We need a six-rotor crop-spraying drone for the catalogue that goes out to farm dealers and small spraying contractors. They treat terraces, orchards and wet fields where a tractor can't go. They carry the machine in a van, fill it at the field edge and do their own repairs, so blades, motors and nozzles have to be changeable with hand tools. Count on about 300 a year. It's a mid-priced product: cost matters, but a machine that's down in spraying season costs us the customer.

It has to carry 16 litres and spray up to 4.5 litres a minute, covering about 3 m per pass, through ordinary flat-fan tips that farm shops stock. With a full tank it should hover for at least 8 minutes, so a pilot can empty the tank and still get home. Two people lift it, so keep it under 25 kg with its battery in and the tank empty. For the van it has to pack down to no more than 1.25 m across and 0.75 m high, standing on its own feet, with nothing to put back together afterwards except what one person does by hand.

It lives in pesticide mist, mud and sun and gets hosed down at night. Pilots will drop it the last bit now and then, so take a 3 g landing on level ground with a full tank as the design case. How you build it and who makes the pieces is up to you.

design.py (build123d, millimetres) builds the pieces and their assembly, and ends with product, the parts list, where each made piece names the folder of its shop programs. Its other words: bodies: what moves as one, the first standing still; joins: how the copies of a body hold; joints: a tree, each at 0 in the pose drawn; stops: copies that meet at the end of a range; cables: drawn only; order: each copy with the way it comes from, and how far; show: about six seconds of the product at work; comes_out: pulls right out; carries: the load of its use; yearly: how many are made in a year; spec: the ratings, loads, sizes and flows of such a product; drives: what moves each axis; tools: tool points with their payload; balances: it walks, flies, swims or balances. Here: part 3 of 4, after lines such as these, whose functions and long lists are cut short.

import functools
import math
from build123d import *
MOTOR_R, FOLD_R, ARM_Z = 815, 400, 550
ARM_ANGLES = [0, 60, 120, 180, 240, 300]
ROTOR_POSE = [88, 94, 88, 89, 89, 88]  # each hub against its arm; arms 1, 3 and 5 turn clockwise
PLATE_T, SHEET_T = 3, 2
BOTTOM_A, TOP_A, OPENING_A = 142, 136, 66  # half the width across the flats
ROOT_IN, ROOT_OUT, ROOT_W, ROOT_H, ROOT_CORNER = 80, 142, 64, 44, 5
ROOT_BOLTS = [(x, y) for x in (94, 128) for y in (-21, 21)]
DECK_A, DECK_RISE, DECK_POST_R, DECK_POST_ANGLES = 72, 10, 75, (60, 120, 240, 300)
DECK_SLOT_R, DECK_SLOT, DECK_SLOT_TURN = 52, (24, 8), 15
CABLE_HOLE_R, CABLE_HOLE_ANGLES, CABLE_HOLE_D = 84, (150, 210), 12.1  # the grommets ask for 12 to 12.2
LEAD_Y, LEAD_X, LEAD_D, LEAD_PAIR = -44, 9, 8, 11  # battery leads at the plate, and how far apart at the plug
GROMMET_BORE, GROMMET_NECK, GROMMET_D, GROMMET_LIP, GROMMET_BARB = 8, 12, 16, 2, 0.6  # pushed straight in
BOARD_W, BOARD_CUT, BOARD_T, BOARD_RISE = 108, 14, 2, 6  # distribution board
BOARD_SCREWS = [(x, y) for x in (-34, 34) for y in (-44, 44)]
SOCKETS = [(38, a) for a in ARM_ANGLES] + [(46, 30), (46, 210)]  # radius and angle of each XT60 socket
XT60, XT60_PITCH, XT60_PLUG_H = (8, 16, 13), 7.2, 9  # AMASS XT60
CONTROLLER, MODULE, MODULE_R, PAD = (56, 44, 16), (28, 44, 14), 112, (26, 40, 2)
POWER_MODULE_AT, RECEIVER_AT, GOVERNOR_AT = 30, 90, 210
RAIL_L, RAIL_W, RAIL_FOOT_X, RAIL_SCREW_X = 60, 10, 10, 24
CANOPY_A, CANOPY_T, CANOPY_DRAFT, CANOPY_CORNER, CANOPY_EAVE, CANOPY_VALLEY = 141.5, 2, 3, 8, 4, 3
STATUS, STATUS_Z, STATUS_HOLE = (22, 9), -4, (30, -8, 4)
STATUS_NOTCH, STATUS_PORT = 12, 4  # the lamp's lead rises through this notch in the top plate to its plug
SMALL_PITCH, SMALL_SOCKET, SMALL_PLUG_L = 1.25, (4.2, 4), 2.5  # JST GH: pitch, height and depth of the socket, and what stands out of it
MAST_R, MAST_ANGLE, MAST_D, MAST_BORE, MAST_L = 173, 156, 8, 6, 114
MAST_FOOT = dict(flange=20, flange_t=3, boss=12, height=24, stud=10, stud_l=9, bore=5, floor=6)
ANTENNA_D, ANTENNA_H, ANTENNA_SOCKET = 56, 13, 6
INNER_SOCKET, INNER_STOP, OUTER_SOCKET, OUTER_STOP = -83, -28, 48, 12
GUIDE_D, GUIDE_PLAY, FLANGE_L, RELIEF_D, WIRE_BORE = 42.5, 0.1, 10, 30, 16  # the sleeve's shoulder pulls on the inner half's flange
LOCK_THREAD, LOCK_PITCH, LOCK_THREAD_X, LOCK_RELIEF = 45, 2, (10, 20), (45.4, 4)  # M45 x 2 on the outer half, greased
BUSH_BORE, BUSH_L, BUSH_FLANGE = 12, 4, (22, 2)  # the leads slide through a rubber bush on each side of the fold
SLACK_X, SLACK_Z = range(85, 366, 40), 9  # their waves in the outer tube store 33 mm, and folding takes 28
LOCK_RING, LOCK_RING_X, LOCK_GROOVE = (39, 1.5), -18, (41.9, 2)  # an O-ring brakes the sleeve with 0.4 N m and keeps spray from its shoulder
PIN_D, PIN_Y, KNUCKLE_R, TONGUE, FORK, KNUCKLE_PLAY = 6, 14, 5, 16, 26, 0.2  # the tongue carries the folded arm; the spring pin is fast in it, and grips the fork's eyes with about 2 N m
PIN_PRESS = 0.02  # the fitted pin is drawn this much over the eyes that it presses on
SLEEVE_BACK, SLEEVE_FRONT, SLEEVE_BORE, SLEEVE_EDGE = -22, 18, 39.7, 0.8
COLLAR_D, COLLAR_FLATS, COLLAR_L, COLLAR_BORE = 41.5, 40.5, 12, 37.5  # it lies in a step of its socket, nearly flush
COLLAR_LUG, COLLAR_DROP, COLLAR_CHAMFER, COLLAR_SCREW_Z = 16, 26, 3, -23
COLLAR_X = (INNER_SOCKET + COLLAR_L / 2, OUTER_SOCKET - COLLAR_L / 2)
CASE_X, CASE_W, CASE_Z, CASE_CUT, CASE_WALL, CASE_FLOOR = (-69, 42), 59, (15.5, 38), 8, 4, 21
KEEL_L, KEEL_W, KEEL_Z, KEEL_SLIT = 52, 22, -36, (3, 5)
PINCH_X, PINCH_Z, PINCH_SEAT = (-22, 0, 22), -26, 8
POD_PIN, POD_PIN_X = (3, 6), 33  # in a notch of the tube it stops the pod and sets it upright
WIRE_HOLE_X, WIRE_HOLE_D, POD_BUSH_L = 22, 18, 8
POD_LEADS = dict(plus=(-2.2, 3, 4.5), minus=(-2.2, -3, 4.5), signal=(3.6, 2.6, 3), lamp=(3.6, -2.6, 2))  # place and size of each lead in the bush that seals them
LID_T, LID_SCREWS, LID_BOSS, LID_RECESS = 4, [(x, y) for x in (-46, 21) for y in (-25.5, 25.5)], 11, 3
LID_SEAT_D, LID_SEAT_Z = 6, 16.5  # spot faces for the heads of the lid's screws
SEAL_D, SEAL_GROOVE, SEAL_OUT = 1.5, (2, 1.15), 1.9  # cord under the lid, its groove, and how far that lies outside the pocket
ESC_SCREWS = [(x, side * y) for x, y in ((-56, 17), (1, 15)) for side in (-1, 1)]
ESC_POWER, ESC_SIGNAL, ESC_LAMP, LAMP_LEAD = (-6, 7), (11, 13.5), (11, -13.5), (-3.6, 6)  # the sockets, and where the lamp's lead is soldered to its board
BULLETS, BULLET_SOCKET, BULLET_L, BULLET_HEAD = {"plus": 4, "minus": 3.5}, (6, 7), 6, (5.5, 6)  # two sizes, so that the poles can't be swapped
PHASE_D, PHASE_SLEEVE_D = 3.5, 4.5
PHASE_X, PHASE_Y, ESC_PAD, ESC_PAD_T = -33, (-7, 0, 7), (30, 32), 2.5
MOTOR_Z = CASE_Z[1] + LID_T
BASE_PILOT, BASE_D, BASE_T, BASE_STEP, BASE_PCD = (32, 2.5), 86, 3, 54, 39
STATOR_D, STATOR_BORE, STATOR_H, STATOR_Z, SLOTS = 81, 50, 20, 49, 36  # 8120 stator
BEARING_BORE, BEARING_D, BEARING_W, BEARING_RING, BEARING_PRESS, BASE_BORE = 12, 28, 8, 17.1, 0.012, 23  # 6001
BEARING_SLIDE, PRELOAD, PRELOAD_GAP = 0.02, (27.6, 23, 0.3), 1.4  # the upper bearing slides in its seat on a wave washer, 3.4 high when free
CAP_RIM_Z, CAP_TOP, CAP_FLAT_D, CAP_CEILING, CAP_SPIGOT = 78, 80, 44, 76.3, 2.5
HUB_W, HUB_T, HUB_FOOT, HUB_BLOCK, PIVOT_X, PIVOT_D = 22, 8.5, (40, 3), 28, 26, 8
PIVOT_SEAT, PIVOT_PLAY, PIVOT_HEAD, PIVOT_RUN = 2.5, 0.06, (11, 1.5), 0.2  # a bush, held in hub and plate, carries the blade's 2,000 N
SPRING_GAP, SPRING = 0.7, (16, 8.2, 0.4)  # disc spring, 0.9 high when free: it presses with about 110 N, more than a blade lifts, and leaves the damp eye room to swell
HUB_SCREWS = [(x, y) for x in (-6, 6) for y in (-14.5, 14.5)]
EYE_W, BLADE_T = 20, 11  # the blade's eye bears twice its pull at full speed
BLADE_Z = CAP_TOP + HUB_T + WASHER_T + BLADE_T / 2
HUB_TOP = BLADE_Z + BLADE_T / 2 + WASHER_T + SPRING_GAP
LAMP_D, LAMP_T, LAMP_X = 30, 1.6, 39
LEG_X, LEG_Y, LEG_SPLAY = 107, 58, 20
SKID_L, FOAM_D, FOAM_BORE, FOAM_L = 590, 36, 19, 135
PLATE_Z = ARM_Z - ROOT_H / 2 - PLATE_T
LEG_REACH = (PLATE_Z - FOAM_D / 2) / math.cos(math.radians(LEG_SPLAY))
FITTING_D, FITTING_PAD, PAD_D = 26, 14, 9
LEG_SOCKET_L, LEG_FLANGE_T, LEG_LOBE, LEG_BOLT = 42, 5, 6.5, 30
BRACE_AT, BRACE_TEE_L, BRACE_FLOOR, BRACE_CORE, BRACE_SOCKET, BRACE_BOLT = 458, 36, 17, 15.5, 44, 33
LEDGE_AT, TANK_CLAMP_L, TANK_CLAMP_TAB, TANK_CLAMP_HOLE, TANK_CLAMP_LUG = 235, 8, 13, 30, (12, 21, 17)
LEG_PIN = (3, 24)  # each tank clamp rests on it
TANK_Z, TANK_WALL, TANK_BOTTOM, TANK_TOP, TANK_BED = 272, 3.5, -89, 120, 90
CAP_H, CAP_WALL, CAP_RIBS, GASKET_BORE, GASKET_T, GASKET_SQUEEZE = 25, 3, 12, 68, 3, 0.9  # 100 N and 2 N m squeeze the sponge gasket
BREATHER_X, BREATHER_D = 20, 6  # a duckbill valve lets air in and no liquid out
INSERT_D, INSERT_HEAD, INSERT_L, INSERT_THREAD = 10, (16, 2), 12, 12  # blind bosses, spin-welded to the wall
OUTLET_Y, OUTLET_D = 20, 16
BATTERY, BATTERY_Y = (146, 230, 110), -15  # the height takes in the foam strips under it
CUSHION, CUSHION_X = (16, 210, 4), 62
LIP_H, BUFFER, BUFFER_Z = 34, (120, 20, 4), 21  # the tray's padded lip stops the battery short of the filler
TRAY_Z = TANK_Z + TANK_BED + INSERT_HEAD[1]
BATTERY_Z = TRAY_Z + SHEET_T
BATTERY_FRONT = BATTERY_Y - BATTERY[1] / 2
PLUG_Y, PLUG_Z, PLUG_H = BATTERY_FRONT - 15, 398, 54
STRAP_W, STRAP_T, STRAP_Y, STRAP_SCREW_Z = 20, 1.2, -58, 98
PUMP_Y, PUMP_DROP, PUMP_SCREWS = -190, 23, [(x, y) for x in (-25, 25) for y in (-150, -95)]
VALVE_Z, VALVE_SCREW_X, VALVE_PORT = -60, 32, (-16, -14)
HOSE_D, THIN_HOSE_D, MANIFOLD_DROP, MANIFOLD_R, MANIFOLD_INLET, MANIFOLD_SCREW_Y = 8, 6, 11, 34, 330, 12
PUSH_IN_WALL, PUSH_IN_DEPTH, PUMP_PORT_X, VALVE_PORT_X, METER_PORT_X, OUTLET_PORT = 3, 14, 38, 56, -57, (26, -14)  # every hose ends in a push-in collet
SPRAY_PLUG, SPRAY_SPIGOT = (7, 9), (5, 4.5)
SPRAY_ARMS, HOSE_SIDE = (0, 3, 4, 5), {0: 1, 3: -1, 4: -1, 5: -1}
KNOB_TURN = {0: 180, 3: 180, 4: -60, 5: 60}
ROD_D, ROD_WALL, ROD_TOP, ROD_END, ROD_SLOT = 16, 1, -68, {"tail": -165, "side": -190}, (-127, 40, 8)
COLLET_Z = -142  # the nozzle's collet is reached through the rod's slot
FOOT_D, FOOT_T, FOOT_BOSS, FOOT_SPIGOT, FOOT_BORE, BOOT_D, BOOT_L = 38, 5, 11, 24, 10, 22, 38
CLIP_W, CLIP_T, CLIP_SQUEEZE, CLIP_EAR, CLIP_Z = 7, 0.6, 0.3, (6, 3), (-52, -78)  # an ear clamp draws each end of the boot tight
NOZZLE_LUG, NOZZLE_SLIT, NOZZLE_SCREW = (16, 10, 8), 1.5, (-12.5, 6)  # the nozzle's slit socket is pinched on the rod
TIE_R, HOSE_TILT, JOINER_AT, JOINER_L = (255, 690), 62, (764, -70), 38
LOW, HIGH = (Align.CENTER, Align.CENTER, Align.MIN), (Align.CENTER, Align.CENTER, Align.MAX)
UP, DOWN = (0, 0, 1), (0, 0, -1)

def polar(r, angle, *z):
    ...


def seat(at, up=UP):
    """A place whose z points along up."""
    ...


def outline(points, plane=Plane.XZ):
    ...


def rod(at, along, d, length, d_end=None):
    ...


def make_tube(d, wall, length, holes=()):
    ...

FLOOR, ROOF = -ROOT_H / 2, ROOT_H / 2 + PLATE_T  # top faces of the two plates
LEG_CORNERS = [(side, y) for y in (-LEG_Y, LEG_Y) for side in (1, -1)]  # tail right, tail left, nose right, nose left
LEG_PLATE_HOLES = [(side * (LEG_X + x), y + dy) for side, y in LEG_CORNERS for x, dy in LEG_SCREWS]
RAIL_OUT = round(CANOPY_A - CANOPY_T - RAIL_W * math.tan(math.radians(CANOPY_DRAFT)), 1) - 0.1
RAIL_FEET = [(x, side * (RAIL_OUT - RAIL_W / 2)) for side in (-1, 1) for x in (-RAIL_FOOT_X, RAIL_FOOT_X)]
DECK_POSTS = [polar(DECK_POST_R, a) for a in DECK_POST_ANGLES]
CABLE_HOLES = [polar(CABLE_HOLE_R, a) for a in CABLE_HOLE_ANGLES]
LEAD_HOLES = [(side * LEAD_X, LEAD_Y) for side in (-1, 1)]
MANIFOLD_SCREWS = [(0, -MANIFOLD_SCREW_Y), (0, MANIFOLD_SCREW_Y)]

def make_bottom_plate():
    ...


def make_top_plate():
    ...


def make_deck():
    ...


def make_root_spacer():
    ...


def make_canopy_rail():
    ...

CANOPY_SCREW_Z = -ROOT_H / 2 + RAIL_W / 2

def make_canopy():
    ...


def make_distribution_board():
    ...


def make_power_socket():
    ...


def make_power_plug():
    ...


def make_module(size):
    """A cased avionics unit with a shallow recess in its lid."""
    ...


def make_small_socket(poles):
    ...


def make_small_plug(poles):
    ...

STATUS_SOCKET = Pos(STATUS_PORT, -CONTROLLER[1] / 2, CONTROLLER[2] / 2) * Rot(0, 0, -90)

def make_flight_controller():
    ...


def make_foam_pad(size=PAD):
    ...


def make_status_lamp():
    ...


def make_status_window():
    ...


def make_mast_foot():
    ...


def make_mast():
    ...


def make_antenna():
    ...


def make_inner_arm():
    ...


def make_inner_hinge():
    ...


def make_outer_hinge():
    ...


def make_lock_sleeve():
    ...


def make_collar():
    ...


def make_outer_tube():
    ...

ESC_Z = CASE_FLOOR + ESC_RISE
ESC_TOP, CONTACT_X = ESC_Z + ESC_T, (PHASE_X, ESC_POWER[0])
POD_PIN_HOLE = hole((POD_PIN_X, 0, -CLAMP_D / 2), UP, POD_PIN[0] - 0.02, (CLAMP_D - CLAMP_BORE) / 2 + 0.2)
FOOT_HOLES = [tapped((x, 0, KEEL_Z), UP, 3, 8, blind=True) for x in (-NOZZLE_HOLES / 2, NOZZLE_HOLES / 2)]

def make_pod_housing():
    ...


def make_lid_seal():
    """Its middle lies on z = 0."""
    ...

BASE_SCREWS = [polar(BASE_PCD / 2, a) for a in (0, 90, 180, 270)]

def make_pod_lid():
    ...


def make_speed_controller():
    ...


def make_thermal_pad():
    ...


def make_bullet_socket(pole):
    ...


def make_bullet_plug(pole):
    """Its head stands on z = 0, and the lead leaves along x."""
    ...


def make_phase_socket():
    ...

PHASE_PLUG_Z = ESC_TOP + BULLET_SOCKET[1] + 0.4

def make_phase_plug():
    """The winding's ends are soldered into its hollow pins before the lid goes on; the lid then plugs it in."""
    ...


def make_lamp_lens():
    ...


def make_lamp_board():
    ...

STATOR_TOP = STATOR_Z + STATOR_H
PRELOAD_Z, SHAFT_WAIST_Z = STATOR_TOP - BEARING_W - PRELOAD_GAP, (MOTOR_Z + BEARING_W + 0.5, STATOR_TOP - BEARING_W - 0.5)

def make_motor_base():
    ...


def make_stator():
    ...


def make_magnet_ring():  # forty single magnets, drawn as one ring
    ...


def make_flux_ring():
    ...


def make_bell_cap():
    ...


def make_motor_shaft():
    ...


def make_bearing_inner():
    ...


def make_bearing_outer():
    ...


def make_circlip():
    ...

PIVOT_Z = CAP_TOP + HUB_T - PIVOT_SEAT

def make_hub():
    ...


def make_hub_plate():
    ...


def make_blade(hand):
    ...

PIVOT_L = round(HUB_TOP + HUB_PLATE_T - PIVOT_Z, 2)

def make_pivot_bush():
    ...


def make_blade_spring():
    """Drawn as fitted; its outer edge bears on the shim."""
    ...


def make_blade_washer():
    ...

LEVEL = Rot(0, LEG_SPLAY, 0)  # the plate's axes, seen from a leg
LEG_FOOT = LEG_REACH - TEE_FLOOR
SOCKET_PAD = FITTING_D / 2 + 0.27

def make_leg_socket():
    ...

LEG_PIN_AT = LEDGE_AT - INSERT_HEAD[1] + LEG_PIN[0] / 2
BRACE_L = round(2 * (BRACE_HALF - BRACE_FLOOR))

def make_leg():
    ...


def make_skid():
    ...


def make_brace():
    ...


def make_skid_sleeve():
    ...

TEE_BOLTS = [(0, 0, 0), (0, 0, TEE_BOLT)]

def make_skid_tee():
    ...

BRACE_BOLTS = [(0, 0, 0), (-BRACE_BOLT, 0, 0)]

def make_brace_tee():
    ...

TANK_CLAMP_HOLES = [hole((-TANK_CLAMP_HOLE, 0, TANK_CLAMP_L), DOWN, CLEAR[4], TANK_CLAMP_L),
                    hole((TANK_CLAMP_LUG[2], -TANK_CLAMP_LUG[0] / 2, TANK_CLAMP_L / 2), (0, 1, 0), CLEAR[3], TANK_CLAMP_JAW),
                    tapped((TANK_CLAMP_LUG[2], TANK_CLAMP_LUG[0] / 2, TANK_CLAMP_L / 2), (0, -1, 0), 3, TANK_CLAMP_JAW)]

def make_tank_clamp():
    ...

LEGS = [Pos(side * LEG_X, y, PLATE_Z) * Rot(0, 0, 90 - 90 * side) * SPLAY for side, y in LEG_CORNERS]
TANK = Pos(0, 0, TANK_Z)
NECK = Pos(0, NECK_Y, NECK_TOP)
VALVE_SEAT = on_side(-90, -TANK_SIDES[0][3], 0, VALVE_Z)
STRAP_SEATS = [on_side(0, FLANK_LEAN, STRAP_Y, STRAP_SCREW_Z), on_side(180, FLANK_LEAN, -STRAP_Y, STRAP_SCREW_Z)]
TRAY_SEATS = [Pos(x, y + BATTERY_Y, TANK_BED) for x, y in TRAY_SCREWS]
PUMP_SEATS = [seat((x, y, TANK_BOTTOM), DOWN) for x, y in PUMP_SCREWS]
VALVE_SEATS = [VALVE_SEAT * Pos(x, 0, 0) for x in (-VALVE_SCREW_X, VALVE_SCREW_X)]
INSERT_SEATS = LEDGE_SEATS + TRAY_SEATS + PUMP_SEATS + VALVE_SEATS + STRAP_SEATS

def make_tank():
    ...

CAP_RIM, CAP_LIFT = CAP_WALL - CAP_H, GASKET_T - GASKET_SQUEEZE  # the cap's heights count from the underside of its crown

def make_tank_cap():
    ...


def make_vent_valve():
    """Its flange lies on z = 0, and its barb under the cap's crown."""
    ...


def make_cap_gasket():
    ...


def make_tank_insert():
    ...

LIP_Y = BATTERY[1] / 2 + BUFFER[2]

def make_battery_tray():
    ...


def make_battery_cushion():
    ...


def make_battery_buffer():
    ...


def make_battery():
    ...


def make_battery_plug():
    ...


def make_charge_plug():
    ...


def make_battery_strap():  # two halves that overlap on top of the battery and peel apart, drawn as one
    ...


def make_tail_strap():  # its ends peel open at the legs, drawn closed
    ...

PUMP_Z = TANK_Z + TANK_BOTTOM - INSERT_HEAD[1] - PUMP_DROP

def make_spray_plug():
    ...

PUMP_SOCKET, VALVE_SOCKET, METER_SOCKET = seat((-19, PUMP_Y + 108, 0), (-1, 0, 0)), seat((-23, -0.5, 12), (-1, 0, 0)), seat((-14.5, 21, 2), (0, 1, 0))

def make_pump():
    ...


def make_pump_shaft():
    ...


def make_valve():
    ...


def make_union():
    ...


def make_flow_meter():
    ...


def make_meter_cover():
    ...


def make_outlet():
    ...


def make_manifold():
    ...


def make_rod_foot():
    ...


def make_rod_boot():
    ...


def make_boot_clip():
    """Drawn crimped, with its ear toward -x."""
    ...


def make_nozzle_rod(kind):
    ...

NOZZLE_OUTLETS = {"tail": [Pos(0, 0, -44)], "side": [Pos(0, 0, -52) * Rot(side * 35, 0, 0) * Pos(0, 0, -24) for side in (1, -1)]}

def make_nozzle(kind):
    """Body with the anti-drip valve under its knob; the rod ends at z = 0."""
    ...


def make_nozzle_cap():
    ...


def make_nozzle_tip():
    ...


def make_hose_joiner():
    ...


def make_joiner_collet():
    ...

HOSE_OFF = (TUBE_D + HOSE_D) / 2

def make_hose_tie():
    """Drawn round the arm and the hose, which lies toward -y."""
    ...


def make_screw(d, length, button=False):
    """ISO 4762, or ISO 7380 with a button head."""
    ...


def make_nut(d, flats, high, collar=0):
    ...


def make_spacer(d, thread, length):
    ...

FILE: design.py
def make_grommet():
    """The plate's top face lies on z = 0, and the tapered lip snaps out under the plate."""
    bore, neck, flange, nose = GROMMET_BORE / 2, GROMMET_NECK / 2, GROMMET_D / 2, -PLATE_T - GROMMET_LIP
    with BuildPart() as grommet:
        revolve(outline([(bore, GROMMET_LIP), (flange, GROMMET_LIP), (flange, 0), (neck, 0), (neck, -PLATE_T), (neck + GROMMET_BARB, -PLATE_T), (neck - GROMMET_BARB, nose), (bore, nose)]), Axis.Z)
        fillet(grommet.edges().group_by(Axis.Z)[-1] + grommet.edges().group_by(Axis.Z)[0], 0.2 * GROMMET_LIP)
    return grommet.part


def make_lead_tie():
    """Drawn tight on a battery lead, so that a pull ends on the grommet."""
    with BuildPart() as tie:
        with BuildSketch():
            Circle(LEAD_D / 2 + 1.1)
            Rectangle(4.5, LEAD_D / 2 + 4, align=(Align.CENTER, Align.MIN))  # ratchet head
            Circle(LEAD_D / 2, mode=Mode.SUBTRACT)
        extrude(amount=2.5)
    return tie.part


def make_cable_bush(hole_d, bore_d, length):
    bore, seat_r, (flange, thick) = bore_d / 2, hole_d / 2, BUSH_FLANGE
    with BuildPart() as bush:
        revolve(outline([(bore, -length), (seat_r - 0.5, -length), (seat_r, 0.5 - length), (seat_r, 0), (flange / 2, 0), (flange / 2, thick), (bore + 1, thick), (bore, thick - 1)]), Axis.Z)
    return bush.part


def make_pod_bush():
    """With a hole for each lead, so that it closes round them; drawn without the slits that let their plugs pass."""
    ring = make_cable_bush(WIRE_HOLE_D, BUSH_BORE, POD_BUSH_L)
    with BuildPart() as bush:
        add([ring, rod((0, 0, -POD_BUSH_L), UP, BUSH_BORE + 2, POD_BUSH_L + BUSH_FLANGE[1])])
        add([rod((x, y, -POD_BUSH_L), UP, d, POD_BUSH_L + BUSH_FLANGE[1]) for x, y, d in POD_LEADS.values()], mode=Mode.SUBTRACT)
    return bush.part


def make_spring_pin(d, length):
    """ISO 8752, drawn as fitted; its slot faces -y."""
    wall = d / 5
    with BuildPart() as pin:
        Cylinder(d / 2, length)
        chamfer(pin.edges().filter_by(GeomType.CIRCLE), wall, wall / 2)
        Cylinder(d / 2 - wall, length, mode=Mode.SUBTRACT)
        Box(0.6 * wall, d, length, align=(Align.CENTER, Align.MAX, Align.CENTER), mode=Mode.SUBTRACT)
    return pin.part


def make_dowel(d, length):
    with BuildPart() as pin:
        Cylinder(d / 2, length, align=LOW)
        chamfer(pin.edges().filter_by(GeomType.CIRCLE), d / 10)
    return pin.part


def make_o_ring(bore, cord):
    with BuildPart() as ring:
        Torus((bore + cord) / 2, cord / 2)
    return ring.part


def make_wave_washer(outside, bore, thick, high):
    wave = (high - thick) / 2
    rims = [Edge.make_spline([polar(d / 2, a, wave + wave * math.cos(math.radians(3 * a))) for a in range(0, 360, 10)], periodic=True) for d in (bore, outside)]
    with BuildPart() as washer:
        extrude(Face.make_surface_from_curves(*rims), amount=thick, dir=UP)
    return washer.part


# ================================================================ places
CENTRE = Pos(0, 0, ARM_Z)
DECK_Z, BOARD_Z = ROOF + DECK_RISE, FLOOR + BOARD_RISE
ARMS = [CENTRE * Rot(0, 0, a) for a in ARM_ANGLES]
FOLDS = [arm * Pos(FOLD_R, 0, 0) for arm in ARMS]
PODS = [arm * Pos(MOTOR_R, 0, 0) for arm in ARMS]
ROTORS = [pod * Rot(0, 0, a) for pod, a in zip(PODS, ROTOR_POSE)]
PIVOTS = [[rotor * Rot(0, 0, a) * Pos(PIVOT_X, 0, 0) for a in (0, 180)] for rotor in ROTORS]
ALONG_X = Rot(0, 90, 0)
BEARINGS = [pod * Pos(0, 0, z) for pod in PODS for z in (MOTOR_Z, STATOR_TOP - BEARING_W)]
COLLARS = [fold * Pos(x, 0, 0) for fold in FOLDS for x in COLLAR_X]
TEES = [leg * Pos(0, 0, -LEG_REACH) for leg in LEGS]
BRACE_TEES = [leg * Pos(0, 0, -BRACE_AT) * LEVEL for leg in LEGS[:2]]
SKIDS = [Pos(0, LEG_Y, 0) * tee * Rot(90, 0, 0) for tee in TEES[:2]]
TANK_CLAMPS = [leg * Pos(0, 0, INSERT_HEAD[1] - LEDGE_AT) for leg in LEGS]
GEAR_BOLTS = [*[(leg * seat((0, 0, -LEG_BOLT), (0, side * math.copysign(1, y), 0)), SOCKET_PAD) for leg, (side, y) in zip(LEGS, LEG_CORNERS)],
              *[(tee * seat(at, (1, 0, 0)), FITTING_PAD) for tee in TEES for at in TEE_BOLTS],
              *[(tee * seat(at, (0, -side, 0)), FITTING_PAD) for tee, side in zip(BRACE_TEES, (1, -1)) for at in BRACE_BOLTS]]
FLIP = Rot(180, 0, 0)
MAST = CENTRE * Pos(*polar(MAST_R, MAST_ANGLE, FLOOR))
SOCKET_SEATS = [CENTRE * Rot(0, 0, a) * Pos(r, 0, BOARD_Z + BOARD_T) for r, a in SOCKETS]
PAD_SEATS = [CENTRE * Pos(0, 0, DECK_Z + SHEET_T) * Rot(0, 0, 90), *[CENTRE * Rot(0, 0, a) * Pos(MODULE_R, 0, ROOF) for a in (POWER_MODULE_AT, RECEIVER_AT, GOVERNOR_AT)]]
STATUS_SEAT = CENTRE * Pos(0, -CANOPY_A, FLOOR) * Rot(90 - CANOPY_DRAFT, 0, 0) * Pos(0, STATUS_Z - FLOOR, 0)
CANOPY_SCREW_Y = CANOPY_A - (RAIL_W / 2 - 2.8) * math.tan(math.radians(CANOPY_DRAFT))  # where the head's lower rim meets the wall
CANOPY_SCREWS = [CENTRE * seat((x, side * CANOPY_SCREW_Y, CANOPY_SCREW_Z), (0, side, 0)) for side in (-1, 1) for x in (-RAIL_SCREW_X, RAIL_SCREW_X)]
VALVE = TANK * VALVE_SEAT * Pos(0, 0, INSERT_HEAD[1])
VALVE_LINE = VALVE * Pos(0, VALVE_PORT[0], 2 - VALVE_PORT[1])
METER = VALVE_LINE * Pos(-55, 0, 0)
SPRAY_PLUGS = [Pos(0, 0, PUMP_Z) * PUMP_SOCKET, VALVE * VALVE_SOCKET, METER * METER_SOCKET]
STATUS_PLUG = CENTRE * Pos(0, 0, DECK_Z + SHEET_T + PAD[2]) * STATUS_SOCKET
BULLET_SEATS = {pole: Pos(ESC_POWER[0], side * ESC_POWER[1], ESC_TOP) for pole, side in zip(BULLETS, (1, -1))}
SIGNAL_SEAT, LAMP_SEAT = [Pos(*at, ESC_TOP + SMALL_SOCKET[0] / 2) for at in (ESC_SIGNAL, ESC_LAMP)]
OUTLET = TANK * Pos(0, OUTLET_Y, TANK_BOTTOM) * Rot(0, 0, -50)
FILLER = TANK * NECK
KIND = {k: "side" if ARM_ANGLES[k] % 180 == 0 else "tail" for k in SPRAY_ARMS}
NOZZLES = {k: PODS[k] * Pos(0, 0, ROD_END[KIND[k]]) * Rot(0, 0, KNOB_TURN[k]) for k in SPRAY_ARMS}
OUTLETS = [NOZZLES[k] * at for k in SPRAY_ARMS for at in NOZZLE_OUTLETS[KIND[k]]]
NOZZLE_BOLTS = [NOZZLES[k] * seat((NOZZLE_SCREW[0], 0, NOZZLE_SCREW[1]), (0, 1, 0)) for k in SPRAY_ARMS]
JOINERS = [ARMS[k] * seat((JOINER_AT[0], 0, JOINER_AT[1]), (1, 0, -1)) for k in SPRAY_ARMS]
TIES = [ARMS[k] * Pos(r, 0, 0) * Rot(HOSE_SIDE[k] * HOSE_TILT, 0, 0) * Plane.YZ.location for k in SPRAY_ARMS for r in TIE_R]
CHARGE_PLUG = Plane(origin=(222, -102, 324), x_dir=(0.5, 0, 0.87), z_dir=(0.87, 0, -0.5)).location

if __name__ == "__main__":
    inner_arm, inner_hinge, outer_hinge, sleeve, collar, outer_tube = make_inner_arm(), make_inner_hinge(), make_outer_hinge(), make_lock_sleeve(), make_collar(), make_outer_tube()
    housing, lid, esc, thermal_pad, lens, lamp_board = make_pod_housing(), make_pod_lid(), make_speed_controller(), make_thermal_pad(), make_lamp_lens(), make_lamp_board()
    base, stator, magnets, flux_ring, bell_cap, shaft = make_motor_base(), make_stator(), make_magnet_ring(), make_flux_ring(), make_bell_cap(), make_motor_shaft()
    bearing_inner, bearing_outer, circlip, pin = make_bearing_inner(), make_bearing_outer(), make_circlip(), make_spring_pin(PIN_D + PIN_PRESS, FORK)
    hub, hub_plate, pivot_bush, blade_washer, blade_spring = make_hub(), make_hub_plate(), make_pivot_bush(), make_blade_washer(), make_blade_spring()
    leg_socket, leg, skid, foam, skid_tee, brace_tee, tank_clamp = make_leg_socket(), make_leg(), make_skid(), make_skid_sleeve(), make_skid_tee(), make_brace_tee(), make_tank_clamp()
    rail, socket, plug, foam_pad, module, insert = make_canopy_rail(), make_power_socket(), make_power_plug(), make_foam_pad(), make_module(MODULE), make_tank_insert()
    rod_foot, boot, nozzle_cap, nozzle_tip, joiner, collet, tie = make_rod_foot(), make_rod_boot(), make_nozzle_cap(), make_nozzle_tip(), make_hose_joiner(), make_joiner_collet(), make_hose_tie()
    boot_clip = make_boot_clip()
    rods, nozzles = {kind: make_nozzle_rod(kind) for kind in ROD_END}, {kind: make_nozzle(kind) for kind in ROD_END}
    lock_nut, grommet, strap_washer = make_nut(3, 5.5, 2.4, 1.6), make_grommet(), make_tube(12, 3.85, 1)
    cable_bush, phase_sleeve = make_cable_bush(WIRE_BORE, BUSH_BORE, BUSH_L), make_spacer(PHASE_SLEEVE_D, PHASE_D, BASE_T)
    lock_ring, pod_pin, pod_bush, lid_seal, bearing_spring = make_o_ring(*LOCK_RING), make_dowel(*POD_PIN), make_pod_bush(), make_lid_seal(), make_wave_washer(*PRELOAD, PRELOAD_GAP)
    phase_socket, phase_plug, spray_plug, leg_pin = make_phase_socket(), make_phase_plug(), make_spray_plug(), make_spring_pin(*LEG_PIN)
    bullet_sockets, bullet_plugs = {pole: make_bullet_socket(pole) for pole in BULLETS}, {pole: make_bullet_plug(pole) for pole in BULLETS}
    signal_socket, signal_plug, lamp_socket, lamp_plug = make_small_socket(3), make_small_plug(3), make_small_socket(2), make_small_plug(2)
    root_spacer, deck_spacer, board_spacer = make_root_spacer(), make_spacer(6, 3, DECK_RISE), make_spacer(6, 3.2, BOARD_RISE)
    assembly = Compound(children=[
        CENTRE * Pos(0, 0, FLOOR - PLATE_T) * make_bottom_plate(),  # Bottom plate-1
        CENTRE * Pos(0, 0, ROOF - PLATE_T) * make_top_plate(),  # Top plate-1
        CENTRE * Pos(0, 0, DECK_Z) * make_deck(),  # Deck-1
        CENTRE * make_canopy(),  # Canopy-1
        *[CENTRE * Pos(0, side * (RAIL_OUT - RAIL_W / 2), FLOOR) * rail for side in (-1, 1)],  # Canopy rail
        *[CENTRE * Pos(x, y, FLOOR - PLATE_T) * FLIP * make_screw(3, 10) for x, y in RAIL_FEET],  # Rail screw
        *[at * make_screw(3, 10, True) for at in CANOPY_SCREWS],  # Canopy screw
        *[arm * Pos(x, y, FLOOR) * root_spacer for arm in ARMS for x, y in ROOT_BOLTS],  # Root spacer
        *[arm * Pos(x, y, FLOOR - PLATE_T) * FLIP * make_screw(4, 10) for arm in ARMS for x, y in ROOT_BOLTS],  # Lower root screw

        *[arm * Pos(x, y, ROOF) * make_screw(4, 10) for arm in ARMS for x, y in ROOT_BOLTS],  # Upper root screw
        *[CENTRE * Pos(x, y, ROOF) * deck_spacer for x, y in DECK_POSTS],  # Deck spacer
        *[CENTRE * Pos(x, y, ROOF - PLATE_T) * FLIP * make_screw(3, 8, True) for x, y in DECK_POSTS],  # Lower deck screw
        *[CENTRE * Pos(x, y, DECK_Z + SHEET_T) * make_screw(3, 6, True) for x, y in DECK_POSTS],  # Upper deck screw
        *[CENTRE * Pos(x, y, z) * grommet for z, places in ((FLOOR, CABLE_HOLES + LEAD_HOLES), (ROOF, CABLE_HOLES)) for x, y in places],  # Grommet
        *[CENTRE * Pos(x, y, FLOOR + GROMMET_LIP) * make_lead_tie() for x, y in LEAD_HOLES],  # Lead tie
        CENTRE * Pos(0, 0, BOARD_Z) * make_distribution_board(),  # Distribution board-1
        *[CENTRE * Pos(x, y, FLOOR) * board_spacer for x, y in BOARD_SCREWS],  # Board spacer
        *[CENTRE * Pos(x, y, BOARD_Z + BOARD_T) * make_screw(3, 16) for x, y in BOARD_SCREWS],  # Board screw
        *[CENTRE * Pos(x, y, FLOOR - PLATE_T) * FLIP * lock_nut for x, y in BOARD_SCREWS],  # Board nut
        *[at * socket for at in SOCKET_SEATS],  # Power socket
        *[at * Pos(0, 0, XT60[2]) * plug for at in SOCKET_SEATS],  # Power plug
        *[at * foam_pad for at in PAD_SEATS],  # Foam pad
        CENTRE * Pos(0, 0, DECK_Z + SHEET_T + PAD[2]) * make_flight_controller(),  # Flight controller-1
        STATUS_PLUG * make_small_plug(4),  # Status plug-1
        PAD_SEATS[1] * Pos(0, 0, PAD[2]) * module,  # Power module-1
        PAD_SEATS[2] * Pos(0, 0, PAD[2]) * module,  # Receiver-1
        PAD_SEATS[3] * Pos(0, 0, PAD[2]) * module,  # Pump governor-1
        STATUS_SEAT * make_status_lamp(),  # Status lamp-1
        STATUS_SEAT * Pos(0, 0, STATUS[1] - 2) * make_status_window(),  # Status window-1
        MAST * make_mast_foot(),  # Mast foot-1
        MAST * Pos(0, 0, -MAST_FOOT["stud_l"]) * make_spacer(MAST_FOOT["bore"], 3, MAST_FOOT["stud_l"] + MAST_FOOT["floor"]),  # Mast sleeve-1
        MAST * Pos(0, 0, -PLATE_T) * FLIP * make_nut(MAST_FOOT["stud"], 16, 5),  # Mast nut-1
        MAST * Pos(0, 0, MAST_FOOT["floor"]) * make_mast(),  # Mast-1
        MAST * Pos(0, 0, MAST_FOOT["floor"] + MAST_L - ANTENNA_SOCKET) * make_antenna(),  # Antenna-1
        *[arm * inner_arm for arm in ARMS],  # Inner arm
        *[fold * inner_hinge for fold in FOLDS],  # Inner hinge
        *[fold * outer_hinge for fold in FOLDS],  # Outer hinge
        *[fold * Pos(0, PIN_Y, 0) * pin for fold in FOLDS],  # Hinge pin
        *[fold * seat((way * OUTER_STOP, 0, 0), (way, 0, 0)) * cable_bush for fold in FOLDS for way in (-1, 1)],  # Cable bush
        *[fold * sleeve for fold in FOLDS],  # Lock sleeve
        *[fold * Pos(LOCK_RING_X, 0, 0) * ALONG_X * lock_ring for fold in FOLDS],  # Lock ring
        *[at * collar for at in COLLARS],  # Collar
        *[at * seat((0, -COLLAR_LUG / 2, COLLAR_SCREW_Z), (0, -1, 0)) * make_screw(3, 16) for at in COLLARS],  # Collar screw
        *[at * seat((0, -COLLAR_FLATS / 2, 0), (0, -1, 0)) * make_screw(3, 45) for at in COLLARS],  # Cross bolt
        *[at * seat((0, COLLAR_FLATS / 2, 0), (0, 1, 0)) * lock_nut for at in COLLARS],  # Cross nut
        *[fold * Pos(OUTER_STOP, 0, 0) * ALONG_X * outer_tube for fold in FOLDS],  # Outer tube
        *[pod * housing for pod in PODS],  # Pod housing
        *[pod * Pos(*POD_PIN_HOLE["at"]) * pod_pin for pod in PODS],  # Pod pin
        *[pod * seat((x, PINCH_SEAT, PINCH_Z), (0, 1, 0)) * make_screw(3, 16) for pod in PODS for x in PINCH_X],  # Pinch screw
        *[pod * Pos(WIRE_HOLE_X, 0, CASE_FLOOR) * pod_bush for pod in PODS],  # Pod bush
        *[pod * Pos(PHASE_X, 0, CASE_FLOOR) * thermal_pad for pod in PODS],  # Thermal pad
        *[pod * Pos(0, 0, ESC_Z) * esc for pod in PODS],  # Speed controller
        *[pod * Pos(x, y, ESC_TOP) * make_screw(3, 6) for pod in PODS for x, y in ESC_SCREWS],  # Controller screw
        *[pod * BULLET_SEATS["plus"] * bullet_sockets["plus"] for pod in PODS],  # Plus socket
        *[pod * BULLET_SEATS["minus"] * bullet_sockets["minus"] for pod in PODS],  # Minus socket
        *[pod * BULLET_SEATS["plus"] * Pos(0, 0, BULLET_SOCKET[1]) * bullet_plugs["plus"] for pod in PODS],  # Plus plug
        *[pod * BULLET_SEATS["minus"] * Pos(0, 0, BULLET_SOCKET[1]) * bullet_plugs["minus"] for pod in PODS],  # Minus plug
        *[pod * SIGNAL_SEAT * signal_socket for pod in PODS],  # Signal socket
        *[pod * SIGNAL_SEAT * signal_plug for pod in PODS],  # Signal plug
        *[pod * LAMP_SEAT * lamp_socket for pod in PODS],  # Lamp socket
        *[pod * LAMP_SEAT * lamp_plug for pod in PODS],  # Lamp plug
        *[pod * Pos(PHASE_X, 0, ESC_TOP) * phase_socket for pod in PODS],  # Phase socket
        *[pod * Pos(PHASE_X, 0, PHASE_PLUG_Z) * phase_plug for pod in PODS],  # Phase plug
        *[pod * Pos(0, 0, CASE_Z[1] - SEAL_GROOVE[1] + SEAL_D / 2) * lid_seal for pod in PODS],  # Lid seal
        *[pod * Pos(0, 0, CASE_Z[1]) * lid for pod in PODS],  # Pod lid
        *[pod * Pos(x, y, LID_SEAT_Z) * FLIP * make_screw(3, 25) for pod in PODS for x, y in LID_SCREWS],  # Lid screw
        *[pod * lens for pod in PODS],  # Lamp lens
        *[pod * Pos(LAMP_X, 0, 0) * ALONG_X * lamp_board for pod in PODS],  # Lamp board
        *[pod * base for pod in PODS],  # Motor base
        *[pod * Pos(x, y, CASE_Z[1]) * FLIP * make_screw(4, 12, True) for pod in PODS for x, y in BASE_SCREWS],  # Motor screw
        *[pod * Pos(PHASE_X, y, MOTOR_Z) * phase_sleeve for pod in PODS for y in PHASE_Y],  # Phase sleeve
        *[pod * stator for pod in PODS],  # Stator
        *[at * bearing_outer for at in BEARINGS],  # Bearing outer ring
        *[at * bearing_inner for at in BEARINGS],  # Bearing inner ring
        *[pod * Pos(0, 0, PRELOAD_Z) * bearing_spring for pod in PODS],  # Bearing spring
        *[rotor * shaft for rotor in ROTORS],  # Motor shaft
        *[rotor * Pos(0, 0, MOTOR_Z - 1) * circlip for rotor in ROTORS],  # Circlip
        *[rotor * bell_cap for rotor in ROTORS],  # Bell cap
        *[rotor * flux_ring for rotor in ROTORS],  # Flux ring
        *[rotor * magnets for rotor in ROTORS],  # Magnet ring
        *[rotor * hub for rotor in ROTORS],  # Hub
        *[rotor * Pos(x, y, CAP_TOP + HUB_FOOT[1]) * make_screw(3, 10) for rotor in ROTORS for x, y in HUB_SCREWS],  # Hub screw
        *[rotor * Pos(0, 0, HUB_TOP) * hub_plate for rotor in ROTORS],  # Hub plate
        *[at * Pos(0, 0, PIVOT_Z) * pivot_bush for pair in PIVOTS for at in pair],  # Pivot bush
        *[at * Pos(0, 0, PIVOT_Z + PIVOT_L + PIVOT_HEAD[1]) * make_screw(4, 25, True) for pair in PIVOTS for at in pair],  # Pivot screw
        *[at * Pos(0, 0, z) * blade_washer for pair in PIVOTS for at in pair for z in (CAP_TOP + HUB_T, BLADE_Z + BLADE_T / 2)],  # Blade washer
        *[at * Pos(0, 0, HUB_TOP - SPRING_GAP) * blade_spring for pair in PIVOTS for at in pair],  # Blade spring
        *[at * Pos(0, 0, BLADE_Z) * make_blade(-1) for pair in PIVOTS[0::2] for at in pair],  # Clockwise blade
        *[at * Pos(0, 0, BLADE_Z) * make_blade(1) for pair in PIVOTS[1::2] for at in pair],  # Anticlockwise blade
        *[at * leg_socket for at in LEGS],  # Leg socket
        *[CENTRE * Pos(x, y, FLOOR) * make_screw(4, 8) for x, y in LEG_PLATE_HOLES],  # Leg screw
        *[at * Pos(0, 0, -LEG_FOOT) * leg for at in LEGS],  # Leg
        *[at * skid_tee for at in TEES],  # Skid tee
        *[at * Pos(0, 0, -SKID_L / 2) * skid for at in SKIDS],  # Skid
        *[at * Pos(0, 0, z) * foam for at in SKIDS for z in (-SKID_L / 2 - 5, SKID_L / 2 + 5 - FOAM_L)],  # Skid sleeve
        *[at * brace_tee for at in BRACE_TEES],  # Brace tee
        Pos(-BRACE_L / 2, -LEG_Y, BRACE_TEES[0].position.Z) * ALONG_X * make_brace(),  # Brace-1
        *[at * Pos(0, 0, pad) * make_screw(3, 35) for at, pad in GEAR_BOLTS],  # Gear bolt
        *[at * Pos(0, 0, -pad) * FLIP * lock_nut for at, pad in GEAR_BOLTS],  # Gear nut
        *[at * tank_clamp for at in TANK_CLAMPS],  # Tank clamp
        *[at * Pos(0, 0, -LEG_PIN_AT) * Rot(90, 0, 0) * leg_pin for at in LEGS],  # Leg pin
        *[at * seat(TANK_CLAMP_HOLES[1]["at"], (0, -1, 0)) * make_screw(3, 12) for at in TANK_CLAMPS],  # Clamp screw
        *[at * Pos(-TANK_CLAMP_HOLE, 0, TANK_CLAMP_L) * make_screw(4, 16) for at in TANK_CLAMPS],  # Tank screw
        TANK * make_tank(),  # Tank-1
        *[TANK * at * insert for at in INSERT_SEATS],  # Tank insert
        FILLER * Pos(0, 0, -GASKET_SQUEEZE) * make_cap_gasket(),  # Cap gasket-1
        FILLER * Pos(0, 0, CAP_LIFT) * make_tank_cap(),  # Tank cap-1
        FILLER * Pos(BREATHER_X, 0, CAP_LIFT + CAP_WALL) * make_vent_valve(),  # Vent valve-1
        Pos(0, BATTERY_Y, TRAY_Z) * make_battery_tray(),  # Battery tray-1
        *[TANK * at * Pos(0, 0, INSERT_HEAD[1] + SHEET_T) * make_screw(4, 12, True) for at in TRAY_SEATS],  # Tray screw
        *[Pos(x, BATTERY_Y, BATTERY_Z) * make_battery_cushion() for x in (-CUSHION_X, CUSHION_X)],  # Battery cushion
        Pos(0, BATTERY_Y + LIP_Y, TRAY_Z + BUFFER_Z) * Rot(90, 0, 0) * make_battery_buffer(),  # Battery buffer-1
        Pos(0, BATTERY_Y, BATTERY_Z) * make_battery(),  # Battery-1
        Pos(0, PLUG_Y, PLUG_Z) * make_battery_plug(),  # Battery plug-1
        CHARGE_PLUG * make_charge_plug(),  # Charge plug-1
        TANK * make_battery_strap(),  # Battery strap-1
        *[TANK * at * Pos(0, 0, INSERT_HEAD[1] + STRAP_T) * strap_washer for at in STRAP_SEATS],  # Strap washer
        *[TANK * at * Pos(0, 0, INSERT_HEAD[1] + STRAP_T + 1) * make_screw(4, 10) for at in STRAP_SEATS],  # Strap screw
        make_tail_strap(),  # Tail strap-1
        OUTLET * make_outlet(),  # Outlet-1
        Pos(0, 0, PUMP_Z) * make_pump(),  # Pump-1
        Pos(0, 0, PUMP_Z) * make_pump_shaft(),  # Pump shaft-1
        *[TANK * at * Pos(0, 0, INSERT_HEAD[1] + 3) * make_screw(4, 12) for at in PUMP_SEATS],  # Pump screw
        VALVE * make_valve(),  # Valve-1
        *[TANK * at * Pos(0, 0, INSERT_HEAD[1] + 5) * make_screw(4, 12, True) for at in VALVE_SEATS],  # Valve screw
        VALVE_LINE * Pos(-23, 0, 0) * Rot(0, -90, 0) * make_union(),  # Union-1
        METER * make_flow_meter(),  # Flow meter-1
        METER * Pos(-14.5, 6, 11) * make_meter_cover(),  # Meter cover-1
        *[at * spray_plug for at in SPRAY_PLUGS],  # Spray plug
        Pos(0, 0, PLATE_Z) * make_manifold(),  # Manifold-1
        *[CENTRE * Pos(x, y, FLOOR) * make_screw(3, 10, True) for x, y in MANIFOLD_SCREWS],  # Manifold screw
        *[PODS[k] * Pos(0, 0, KEEL_Z) * rod_foot for k in SPRAY_ARMS],  # Rod foot
        *[PODS[k] * Pos(h["at"][0], 0, KEEL_Z - FOOT_T) * FLIP * make_screw(3, 12) for k in SPRAY_ARMS for h in FOOT_HOLES],  # Foot screw
        *[PODS[k] * Pos(0, 0, KEEL_Z - FOOT_BOSS - BOOT_L) * boot for k in SPRAY_ARMS],  # Rod boot
        *[PODS[k] * Pos(0, 0, z) * boot_clip for k in SPRAY_ARMS for z in CLIP_Z],  # Boot clip
        *[PODS[k] * Pos(0, 0, ROD_END["side"]) * rods["side"] for k in SPRAY_ARMS[:2]],  # Long rod
        *[PODS[k] * Pos(0, 0, ROD_END["tail"]) * rods["tail"] for k in SPRAY_ARMS[2:]],  # Short rod
        *[NOZZLES[k] * nozzles["side"] for k in SPRAY_ARMS[:2]],  # Twin nozzle
        *[NOZZLES[k] * nozzles["tail"] for k in SPRAY_ARMS[2:]],  # Single nozzle
        *[at * Pos(0, 0, NOZZLE_LUG[1] / 2) * make_screw(3, 16) for at in NOZZLE_BOLTS],  # Nozzle screw
        *[at * Pos(0, 0, -NOZZLE_LUG[1] / 2) * FLIP * lock_nut for at in NOZZLE_BOLTS],  # Nozzle nut
        *[at * nozzle_cap for at in OUTLETS],  # Nozzle cap
        *[at * nozzle_tip for at in OUTLETS],  # Nozzle tip
        *[at * joiner for at in JOINERS],  # Hose joiner
        *[at * Pos(0, 0, z) * collet for at in JOINERS for z in (-JOINER_L / 2, JOINER_L / 2 - 4)],  # Joiner collet
        *[at * tie for at in TIES],  # Hose tie
    ])


# ================================================================ cables and hoses
OUT, IN, LEFT, RIGHT = (1, 0, 0), (-1, 0, 0), (0, 1, 0), (0, -1, 0)
WORLD = Pos(0, 0, 0)
RED, BLACK, GREY, CLEAR_HOSE = "#c0281e rubber", "black rubber", "#55585c rubber", "clear"
PLUG_TOP, CONTROLLER_Z, MODULE_Z = BOARD_Z + BOARD_T + XT60[2] + XT60_PLUG_H, DECK_Z + SHEET_T + PAD[2] + CONTROLLER[2] / 2, ROOF + PAD[2]
MODULE_FACE, LEAD_Z = MODULE_R - MODULE[0] / 2, 4.5


def point(place, at=(0, 0, 0)):
    return [round(v, 3) for v in (place * Pos(*at)).position]


def heading(place, along=UP):
    return [round(v, 6) for v in (place * Pos(*Vector(along).normalized())).position - place.position]


def stations(body, place, *rows):
    """Points of a cable on one body, each with its heading, as seen from a place."""
    return [[body, point(place, at), heading(place, along)] for at, along in rows]


def cable(d, finish, *runs):
    return {"d": d, "finish": finish, "through": [station for run in runs for station in run]}


def controller_port(angle):
    """Where a lead leaves the flight controller's side."""
    reach = min(half / 2 / max(abs(v), 1e-6) for half, v in zip(CONTROLLER, polar(1, angle)))
    return stations("frame", CENTRE * Rot(0, 0, angle), ((reach, 0, CONTROLLER_Z), OUT))


def through_deck(angle):
    return controller_port(angle) + stations("frame", CENTRE * Rot(0, 0, angle), ((DECK_SLOT_R, 0, DECK_Z), DOWN))


def across_fold(k, y, z, bundled):
    """Past the cross bolts at height z, through both bushes at height bundled, and on in waves."""
    waves = [((x, y, z + SLACK_Z * (-1) ** n), OUT) for n, x in enumerate(SLACK_X)]
    return (stations("frame", ARMS[k], ((ROOT_IN + 25, y, z), OUT), ((FOLD_R + COLLAR_X[0], y, z), OUT), ((FOLD_R - OUTER_STOP - 4, y, bundled), OUT), ((FOLD_R - OUTER_STOP, y, bundled), OUT))
            + stations(f"arm {k + 1}", FOLDS[k], ((OUTER_STOP, y, bundled), OUT), ((COLLAR_X[1] - 4, y, z), OUT), *waves))


def through_pod_bush(k, lead):
    x, y, _ = POD_LEADS[lead]
    return stations(f"arm {k + 1}", PODS[k] * Pos(WIRE_HOLE_X + x, y, 0), ((0, 0, CASE_FLOOR - POD_BUSH_L), UP), ((0, 0, CASE_FLOOR + BUSH_FLANGE[1]), UP))


def arm_cables(k):
    """The arm's leads come with their plugs on, and are drawn in from the root, slim end first."""
    arm, pod = f"arm {k + 1}", PODS[k]
    leads = [cable(POD_LEADS[pole][2], colour, stations("frame", ARMS[k], ((SOCKETS[k][0], side * XT60_PITCH / 2, PLUG_TOP), UP), ((52, side * 3, 21.5), OUT)), across_fold(k, side * 2.3, LEAD_Z, 1),
                   stations(arm, pod, ((WIRE_HOLE_X - 16, side * 2.3, -1), OUT)), through_pod_bush(k, pole),
                   stations(arm, pod * BULLET_SEATS[pole] * Pos(0, 0, BULLET_SOCKET[1] + BULLET_HEAD[0] / 2), ((13, -side, 0), IN), ((BULLET_HEAD[1], 0, 0), IN)))
             for pole, side, colour in (("plus", 1, RED), ("minus", -1, BLACK))]
    to_plug = lambda at, side: stations(arm, pod, ((29, side * 11, 33), (0, side, 0))) + stations(arm, pod * at, ((SMALL_PLUG_L, 0, 0), IN))
    signal = cable(POD_LEADS["signal"][2], GREY, through_deck(ARM_ANGLES[k] + DECK_SLOT_TURN), stations("frame", ARMS[k], ((56, 12, 10), (0.4, 0, -1))), across_fold(k, 0, -LEAD_Z, -2.5),
                   stations(arm, pod, ((WIRE_HOLE_X - 14, 0, -6), OUT)), through_pod_bush(k, "signal"), to_plug(SIGNAL_SEAT, 1))
    lamp = cable(POD_LEADS["lamp"][2], BLACK, stations(arm, pod, ((LAMP_X, *LAMP_LEAD), IN)), through_pod_bush(k, "lamp"), to_plug(LAMP_SEAT, -1))
    phases = [cable(PHASE_D, BLACK, stations(arm, pod, ((PHASE_X, y, MOTOR_Z), UP), ((PHASE_X, y, STATOR_Z - 3), UP))) for y in PHASE_Y]
    return [*leads, signal, lamp, *phases]


def up_the_frame(angle, x, y):
    """Up through the grommets of both plates."""
    return stations("frame", CENTRE * Rot(0, 0, angle) * Pos(CABLE_HOLE_R + x, y, 0), ((0, 0, FLOOR - 6), UP), ((0, 0, ROOF + 1), UP))


def into(body, mouth, out, place=WORLD):
    """A hose's last two points, in a push-in port."""
    back = -Vector(out)
    return stations(body, place, (mouth, back), (Vector(mouth) + back * PUSH_IN_DEPTH, back))


def backward(run):
    return [[body, at, [-v for v in along]] for body, at, along in run[::-1]]


def spray_lead(d, plug, start, lane, x, y):
    """From its plug on the spray gear up the tank's left side to the governor."""
    side = stations("frame", Pos(0, lane, 0), ((-166, -106, 272), (0, 0.1, 1)), ((-141, -92, 350), (0.36, 0.2, 1)), ((-119, -80, 404), (0.4, 0.1, 1)), ((-96, -74, 462), (0.4, 0.3, 1)))
    return cable(d, BLACK, stations("frame", plug, ((0, 0, SPRAY_PLUG[1]), UP)), start, side, up_the_frame(GOVERNOR_AT, x, y), stations("frame", CENTRE * Rot(0, 0, GOVERNOR_AT), ((MODULE_FACE, 3 * y, MODULE_Z + 11), OUT)))


def arm_hoses(k):
    arm, side = f"arm {k + 1}", HOSE_SIDE[k]
    y, z = polar(HOSE_OFF, HOSE_TILT - 90)
    joiner = JOINERS[SPRAY_ARMS.index(k)]
    feed = cable(HOSE_D, CLEAR_HOSE, backward(into("frame", (MANIFOLD_R, 0, PLATE_Z - ARM_Z - MANIFOLD_DROP), OUT, ARMS[k])),
                 stations("frame", ARMS[k], ((BOTTOM_A, 0, -31), OUT), ((TIE_R[0], side * y, z), OUT), ((FOLD_R + COLLAR_X[0], side * 23, -21), (1, 0, -0.2)), ((FOLD_R - 40, side * 22, -30), (1, 0, -0.15))),
                 stations(arm, ARMS[k], ((FOLD_R + COLLAR_X[1], side * 22, -28), (1, 0, 0.15)), ((FOLD_R + 150, side * y, z - 2), OUT), ((TIE_R[1], side * y, z), OUT)),
                 stations(arm, joiner, ((0, 0, -JOINER_L / 2), UP), ((0, 0, 0), UP)))
    drop = cable(THIN_HOSE_D, BLACK, stations(arm, joiner, ((0, 0, 0), UP), ((0, 0, JOINER_L / 2), UP)),
                 stations(arm, PODS[k], ((-ROD_D / 2, 0, ROD_SLOT[0] + 8), (0.65, 0, -1))), into(arm, (0, 0, COLLET_Z), UP, PODS[k]))
    return [feed, drop]


def frame_cables():
    fixed = functools.partial(stations, "frame")
    battery = [cable(LEAD_D, colour, fixed(Pos(side * LEAD_X, LEAD_Y, 0), ((0, 0, ARM_Z + BOARD_Z), DOWN), ((0, 0, PLATE_Z - 3), DOWN)),
                     fixed(Pos(side * LEAD_PAIR / 2, 0, 0), ((0, LEAD_Y - 24, 498), RIGHT), ((0, PLUG_Y + 26, 492), (0, -1, -0.15)), ((0, PLUG_Y, 464), DOWN), ((0, PLUG_Y, PLUG_Z + PLUG_H), DOWN)))
               for side, colour in ((-1, RED), (1, BLACK))]
    charge = cable(14, GREY, fixed(WORLD, ((58, BATTERY_FRONT - 9, BATTERY_Z + 47), OUT), ((140, -130, 388), (1, 0.25, -0.75))), fixed(CHARGE_PLUG, ((0, 0, 0), UP)))
    supplies = [cable(2.5, colour, fixed(CENTRE * Rot(0, 0, a), ((r, side * XT60_PITCH / 2, PLUG_TOP), UP), ((r + 18, side * 8, ROOF + 5), OUT), ((MODULE_FACE, side * 14, MODULE_Z + 4), OUT)))
                for r, a in SOCKETS[len(ARM_ANGLES):] for side, colour in ((1, RED), (-1, BLACK))]
    links = [cable(3, GREY, controller_port(a), fixed(CENTRE * Rot(0, 0, a), ((DECK_A, 0, CONTROLLER_Z - 1), OUT), ((MODULE_R, 0, MODULE_Z + MODULE[2]), (1, 0, -0.6))))
             for a in (POWER_MODULE_AT, RECEIVER_AT, GOVERNOR_AT)]
    antenna = cable(3, BLACK, fixed(MAST, ((0, 0, MAST_FOOT["floor"] + MAST_L), DOWN), ((0, 0, -MAST_FOOT["stud_l"] - 2), DOWN)),
                    fixed(CENTRE, ((-140, 86, -48), (1, 0.6, 0)), ((-104, 90, -44), (1, -0.3, 0)), ((-78, 60, -44), (0.4, -1, 0))), up_the_frame(CABLE_HOLE_ANGLES[0], 0, 0),
                    fixed(CENTRE * Rot(0, 0, CABLE_HOLE_ANGLES[0]), ((DECK_A - 4, 0, CONTROLLER_Z - 2), IN)), backward(controller_port(CABLE_HOLE_ANGLES[0])))
    notch = STATUS_HOLE[0] - STATUS_NOTCH / 2  # the lamp's lead is 60 longer than the canopy needs to lift clear, and is then unplugged
    status = cable(2, BLACK, fixed(STATUS_PLUG, ((SMALL_PLUG_L, 0, 0), OUT)),
                   fixed(CENTRE, ((-18, -62, 50), RIGHT), ((14, -84, 44), OUT), ((notch + 6, -106, 40), RIGHT), ((notch, -129, ROOF - 1), DOWN), ((notch + 2, -124, 4), DOWN),
                         ((STATUS_HOLE[0], 6 - CANOPY_A, STATUS_HOLE[1]), RIGHT), ((STATUS_HOLE[0], -CANOPY_A - 1, STATUS_HOLE[1]), RIGHT), ((23, -CANOPY_A - 7.5, -6), (-1, 0.1, 0.2))),
                   fixed(STATUS_SEAT, ((STATUS[0] / 2 + 5, 0, STATUS[1] / 2), IN)))
    pump, valve, meter = SPRAY_PLUGS
    spray = [spray_lead(4, pump, fixed(WORLD, ((-140, -104, 182), (-0.7, -0.1, 0.7))), 4, -1.9, 0),
             spray_lead(3, valve, fixed(VALVE, ((-58, 9, 6), (-1, 0.3, 0))) + fixed(WORLD, ((-96, -204, 232), (-1, 0.25, 0.15)), ((-150, -150, 244), (-0.5, 0.8, 0.3))), 0, 1.7, -1.7),
             spray_lead(3, meter, fixed(METER, ((-26, 41, 2), (-1, 0.2, 0))) + fixed(WORLD, ((-112, -206, 242), (-1, 0.5, 0.2)), ((-152, -154, 250), (-0.5, 0.8, 0.3))), -4, 1.7, 1.7)]
    hoses = [cable(HOSE_D, CLEAR_HOSE, backward(into("frame", (OUTLET_PORT[0], 0, OUTLET_PORT[1]), OUT, OUTLET)), fixed(WORLD, ((80, -130, 160), (0.1, -1, 0))), into("frame", (PUMP_PORT_X, PUMP_Y, PUMP_Z), OUT)),
             cable(HOSE_D, CLEAR_HOSE, backward(into("frame", (-PUMP_PORT_X, PUMP_Y, PUMP_Z), IN)), fixed(WORLD, ((-140, PUMP_Y + 14, PUMP_Z - 2), IN), ((-168, PUMP_Y, PUMP_Z + 18), (0, -0.6, 0.8))),
                   into("frame", (METER_PORT_X, 0, 0), IN, METER)),
             cable(HOSE_D, CLEAR_HOSE, backward(into("frame", (VALVE_PORT_X, 0, 0), OUT, VALVE_LINE)),
                   fixed(WORLD, ((140, -172, 206), (0.7, 0.6, 0.4)), ((178, -112, 285), (0, 0.3, 1)), ((148, -96, 380), (-0.35, 0.05, 1)), ((116, -96, 456), (-0.45, 0.1, 1)), ((76, -52, 508), (-0.7, 0.7, 0.35))),
                   into("frame", (MANIFOLD_R, 0, PLATE_Z - MANIFOLD_DROP), OUT, Rot(0, 0, MANIFOLD_INLET)))]
    return [*battery, charge, *supplies, *links, antenna, status, *spray, *hoses]


# ================================================================ pieces
def made(name, material, finish, **more):
    return {name: {"folder": name.lower().replace(" ", "_"), "material": material, "finish": finish, **more}}


def bought(name, what, finish=None, material=None, grams=None, **more):
    given = {"finish": finish, "material": material, "grams": grams}
    return {name: {"bought": what, **{key: value for key, value in given.items() if value}, **more}}


def thread(male, d, pitch, start, end):
    return {"male": male, "d": d, "pitch": pitch, "from": list(start), "to": list(end)}


ALLOY, SHEET, CASTING, NYLON = "aluminium 6061-T6", "aluminium 6061-T6", "aluminium A380", "PA6-GF30"
DARK, BRIGHT, BLACK_PLASTIC, WHITE_PLASTIC = "black anodised", "aluminium", "black plastic", "white plastic"
VALVE_AXIS = (VALVE_PORT[0], 2 - VALVE_PORT[1])

MOTOR = "frameless outrunner motor 8120, 100 rpm/V, 48 V, 2.5 N m, 6 N m peak"
PUMP = "diaphragm pump with brushed motor, 12 V 60 W, 5 l/min, with a bypass valve that opens at 7 bar and push-in ports for 8 mm hose"
NOZZLE, JOINER = "spray nozzle with a 6 mm push-in stem, anti-drip valve, bayonet caps and 110-025 fan tips", "push-in reducing joiner 8 to 6"
STATUS_LAMP, FLOW_METER = "status lamp module 5 V 0.5 W", "turbine flow meter 5 V, 0.3 to 6 l/min, G1/4, push-in port for 8 mm hose"
SCREWS = {"ISO4762 M3x6": ["Controller screw"], "ISO4762 M3x10": ["Rail screw", "Hub screw"], "ISO4762 M3x12": ["Clamp screw", "Foot screw"],
          "ISO4762 M3x16": ["Board screw", "Pinch screw", "Collar screw", "Nozzle screw"], "ISO4762 M3x25": ["Lid screw"], "ISO4762 M3x35": ["Gear bolt"], "ISO4762 M3x45": ["Cross bolt"],
          "ISO4762 M4x8": ["Leg screw"], "ISO4762 M4x10": ["Lower root screw", "Upper root screw", "Strap screw"], "ISO4762 M4x12": ["Pump screw"], "ISO4762 M4x16": ["Tank screw"],
          "ISO7380 M3x6": ["Upper deck screw"], "ISO7380 M3x8": ["Lower deck screw"], "ISO7380 M3x10": ["Canopy screw", "Manifold screw"], "ISO7380 M4x25": ["Pivot screw"],
          "ISO7380 M4x12": ["Motor screw", "Valve screw", "Tray screw"], "ISO10511 M3": ["Board nut", "Cross nut", "Gear nut", "Nozzle nut"],
          "ISO4035 M10x1": ["Mast nut"]}
# Every screw without a lock nut, and the mast's nut, is set with thread locker, which also seals those that pass a pod's wall.
DARK_FASTENERS = ("Gear bolt", "Gear nut", "Pinch screw", "Foot screw", "Valve screw", "Canopy screw", "Tank screw", "Clamp screw", "Nozzle screw", "Nozzle nut")
PIECES = [
    *[made(name, SHEET, DARK) for name in ("Bottom plate", "Top plate", "Deck")], made("Battery tray", "aluminium 5052-H32", DARK),
    *[made(name, ALLOY, DARK) for name in ("Canopy rail", "Collar", "Tank clamp", "Mast", "Inner hinge", "Outer tube", "Leg", "Skid", "Brace", "Rod foot", "Long rod", "Short rod")],
    *[made(name, ALLOY, BRIGHT) for name in ("Pod lid", "Motor base", "Bell cap", "Hub", "Hub plate", "Root spacer")],
    made("Pod housing", CASTING, BRIGHT),
    made("Outer hinge", ALLOY, DARK, threads=[thread(True, LOCK_THREAD, LOCK_PITCH, *[(x, 0, 0) for x in LOCK_THREAD_X])]),
    made("Lock sleeve", ALLOY, DARK, threads=[thread(False, LOCK_THREAD, LOCK_PITCH, (LOCK_THREAD_X[0], 0, 0), (SLEEVE_FRONT, 0, 0))]),
    made("Mast foot", ALLOY, DARK), made("Flux ring", "mild steel S235", "black paint"), *[made(name, "stainless steel 303", "stainless steel") for name in ("Motor shaft", "Pivot bush")],
    made("Canopy", "ASA", "#f4501e plastic"), made("Lamp lens", "PC", "clear"), made("Leg socket", CASTING, "black paint"),
    made("Inner arm", "PPS-GF40", BLACK_PLASTIC), *[made(name, NYLON, BLACK_PLASTIC) for name in ("Skid tee", "Brace tee")],
    *[made(name, NYLON, "#2b3350 plastic") for name in ("Clockwise blade", "Anticlockwise blade")],
    made("Tank", "HDPE", WHITE_PLASTIC), made("Tank cap", "PP", BLACK_PLASTIC),
    made("Rod boot", "rubber EPDM", BLACK), *[made(name, "foam", "#2a2a2c foam") for name in ("Cap gasket", "Skid sleeve", "Foam pad", "Battery cushion", "Battery buffer")],  # closed-cell EPDM
    made("Thermal pad", "silicone", "#8fb4d8 rubber"),
    *[made(name, "FR4", "green") for name in ("Distribution board", "Speed controller")], made("Lamp board", "FR4", "white paint"),
    *[bought(name, size, "blackened steel" if name in DARK_FASTENERS else "stainless steel", "stainless steel A2") for size, names in SCREWS.items() for name in names],
    bought("Hinge pin", "slotted spring pin ISO 8752 6 x 26, stainless, 6.4 to 6.7 when free", "stainless steel", "stainless spring steel", 3.4),
    bought("Leg pin", "slotted spring pin ISO 8752 3 x 24, stainless", "stainless steel", "stainless spring steel", 0.8), bought("Pod pin", "ISO2338 3x6", "stainless steel", "stainless steel A2"),
    bought("Lock ring", "ORING 39x1.5", BLACK, "rubber EPDM"), bought("Lid seal", "EPDM sealing cord 1.5, its ends bonded", BLACK, "rubber EPDM", 0.7),
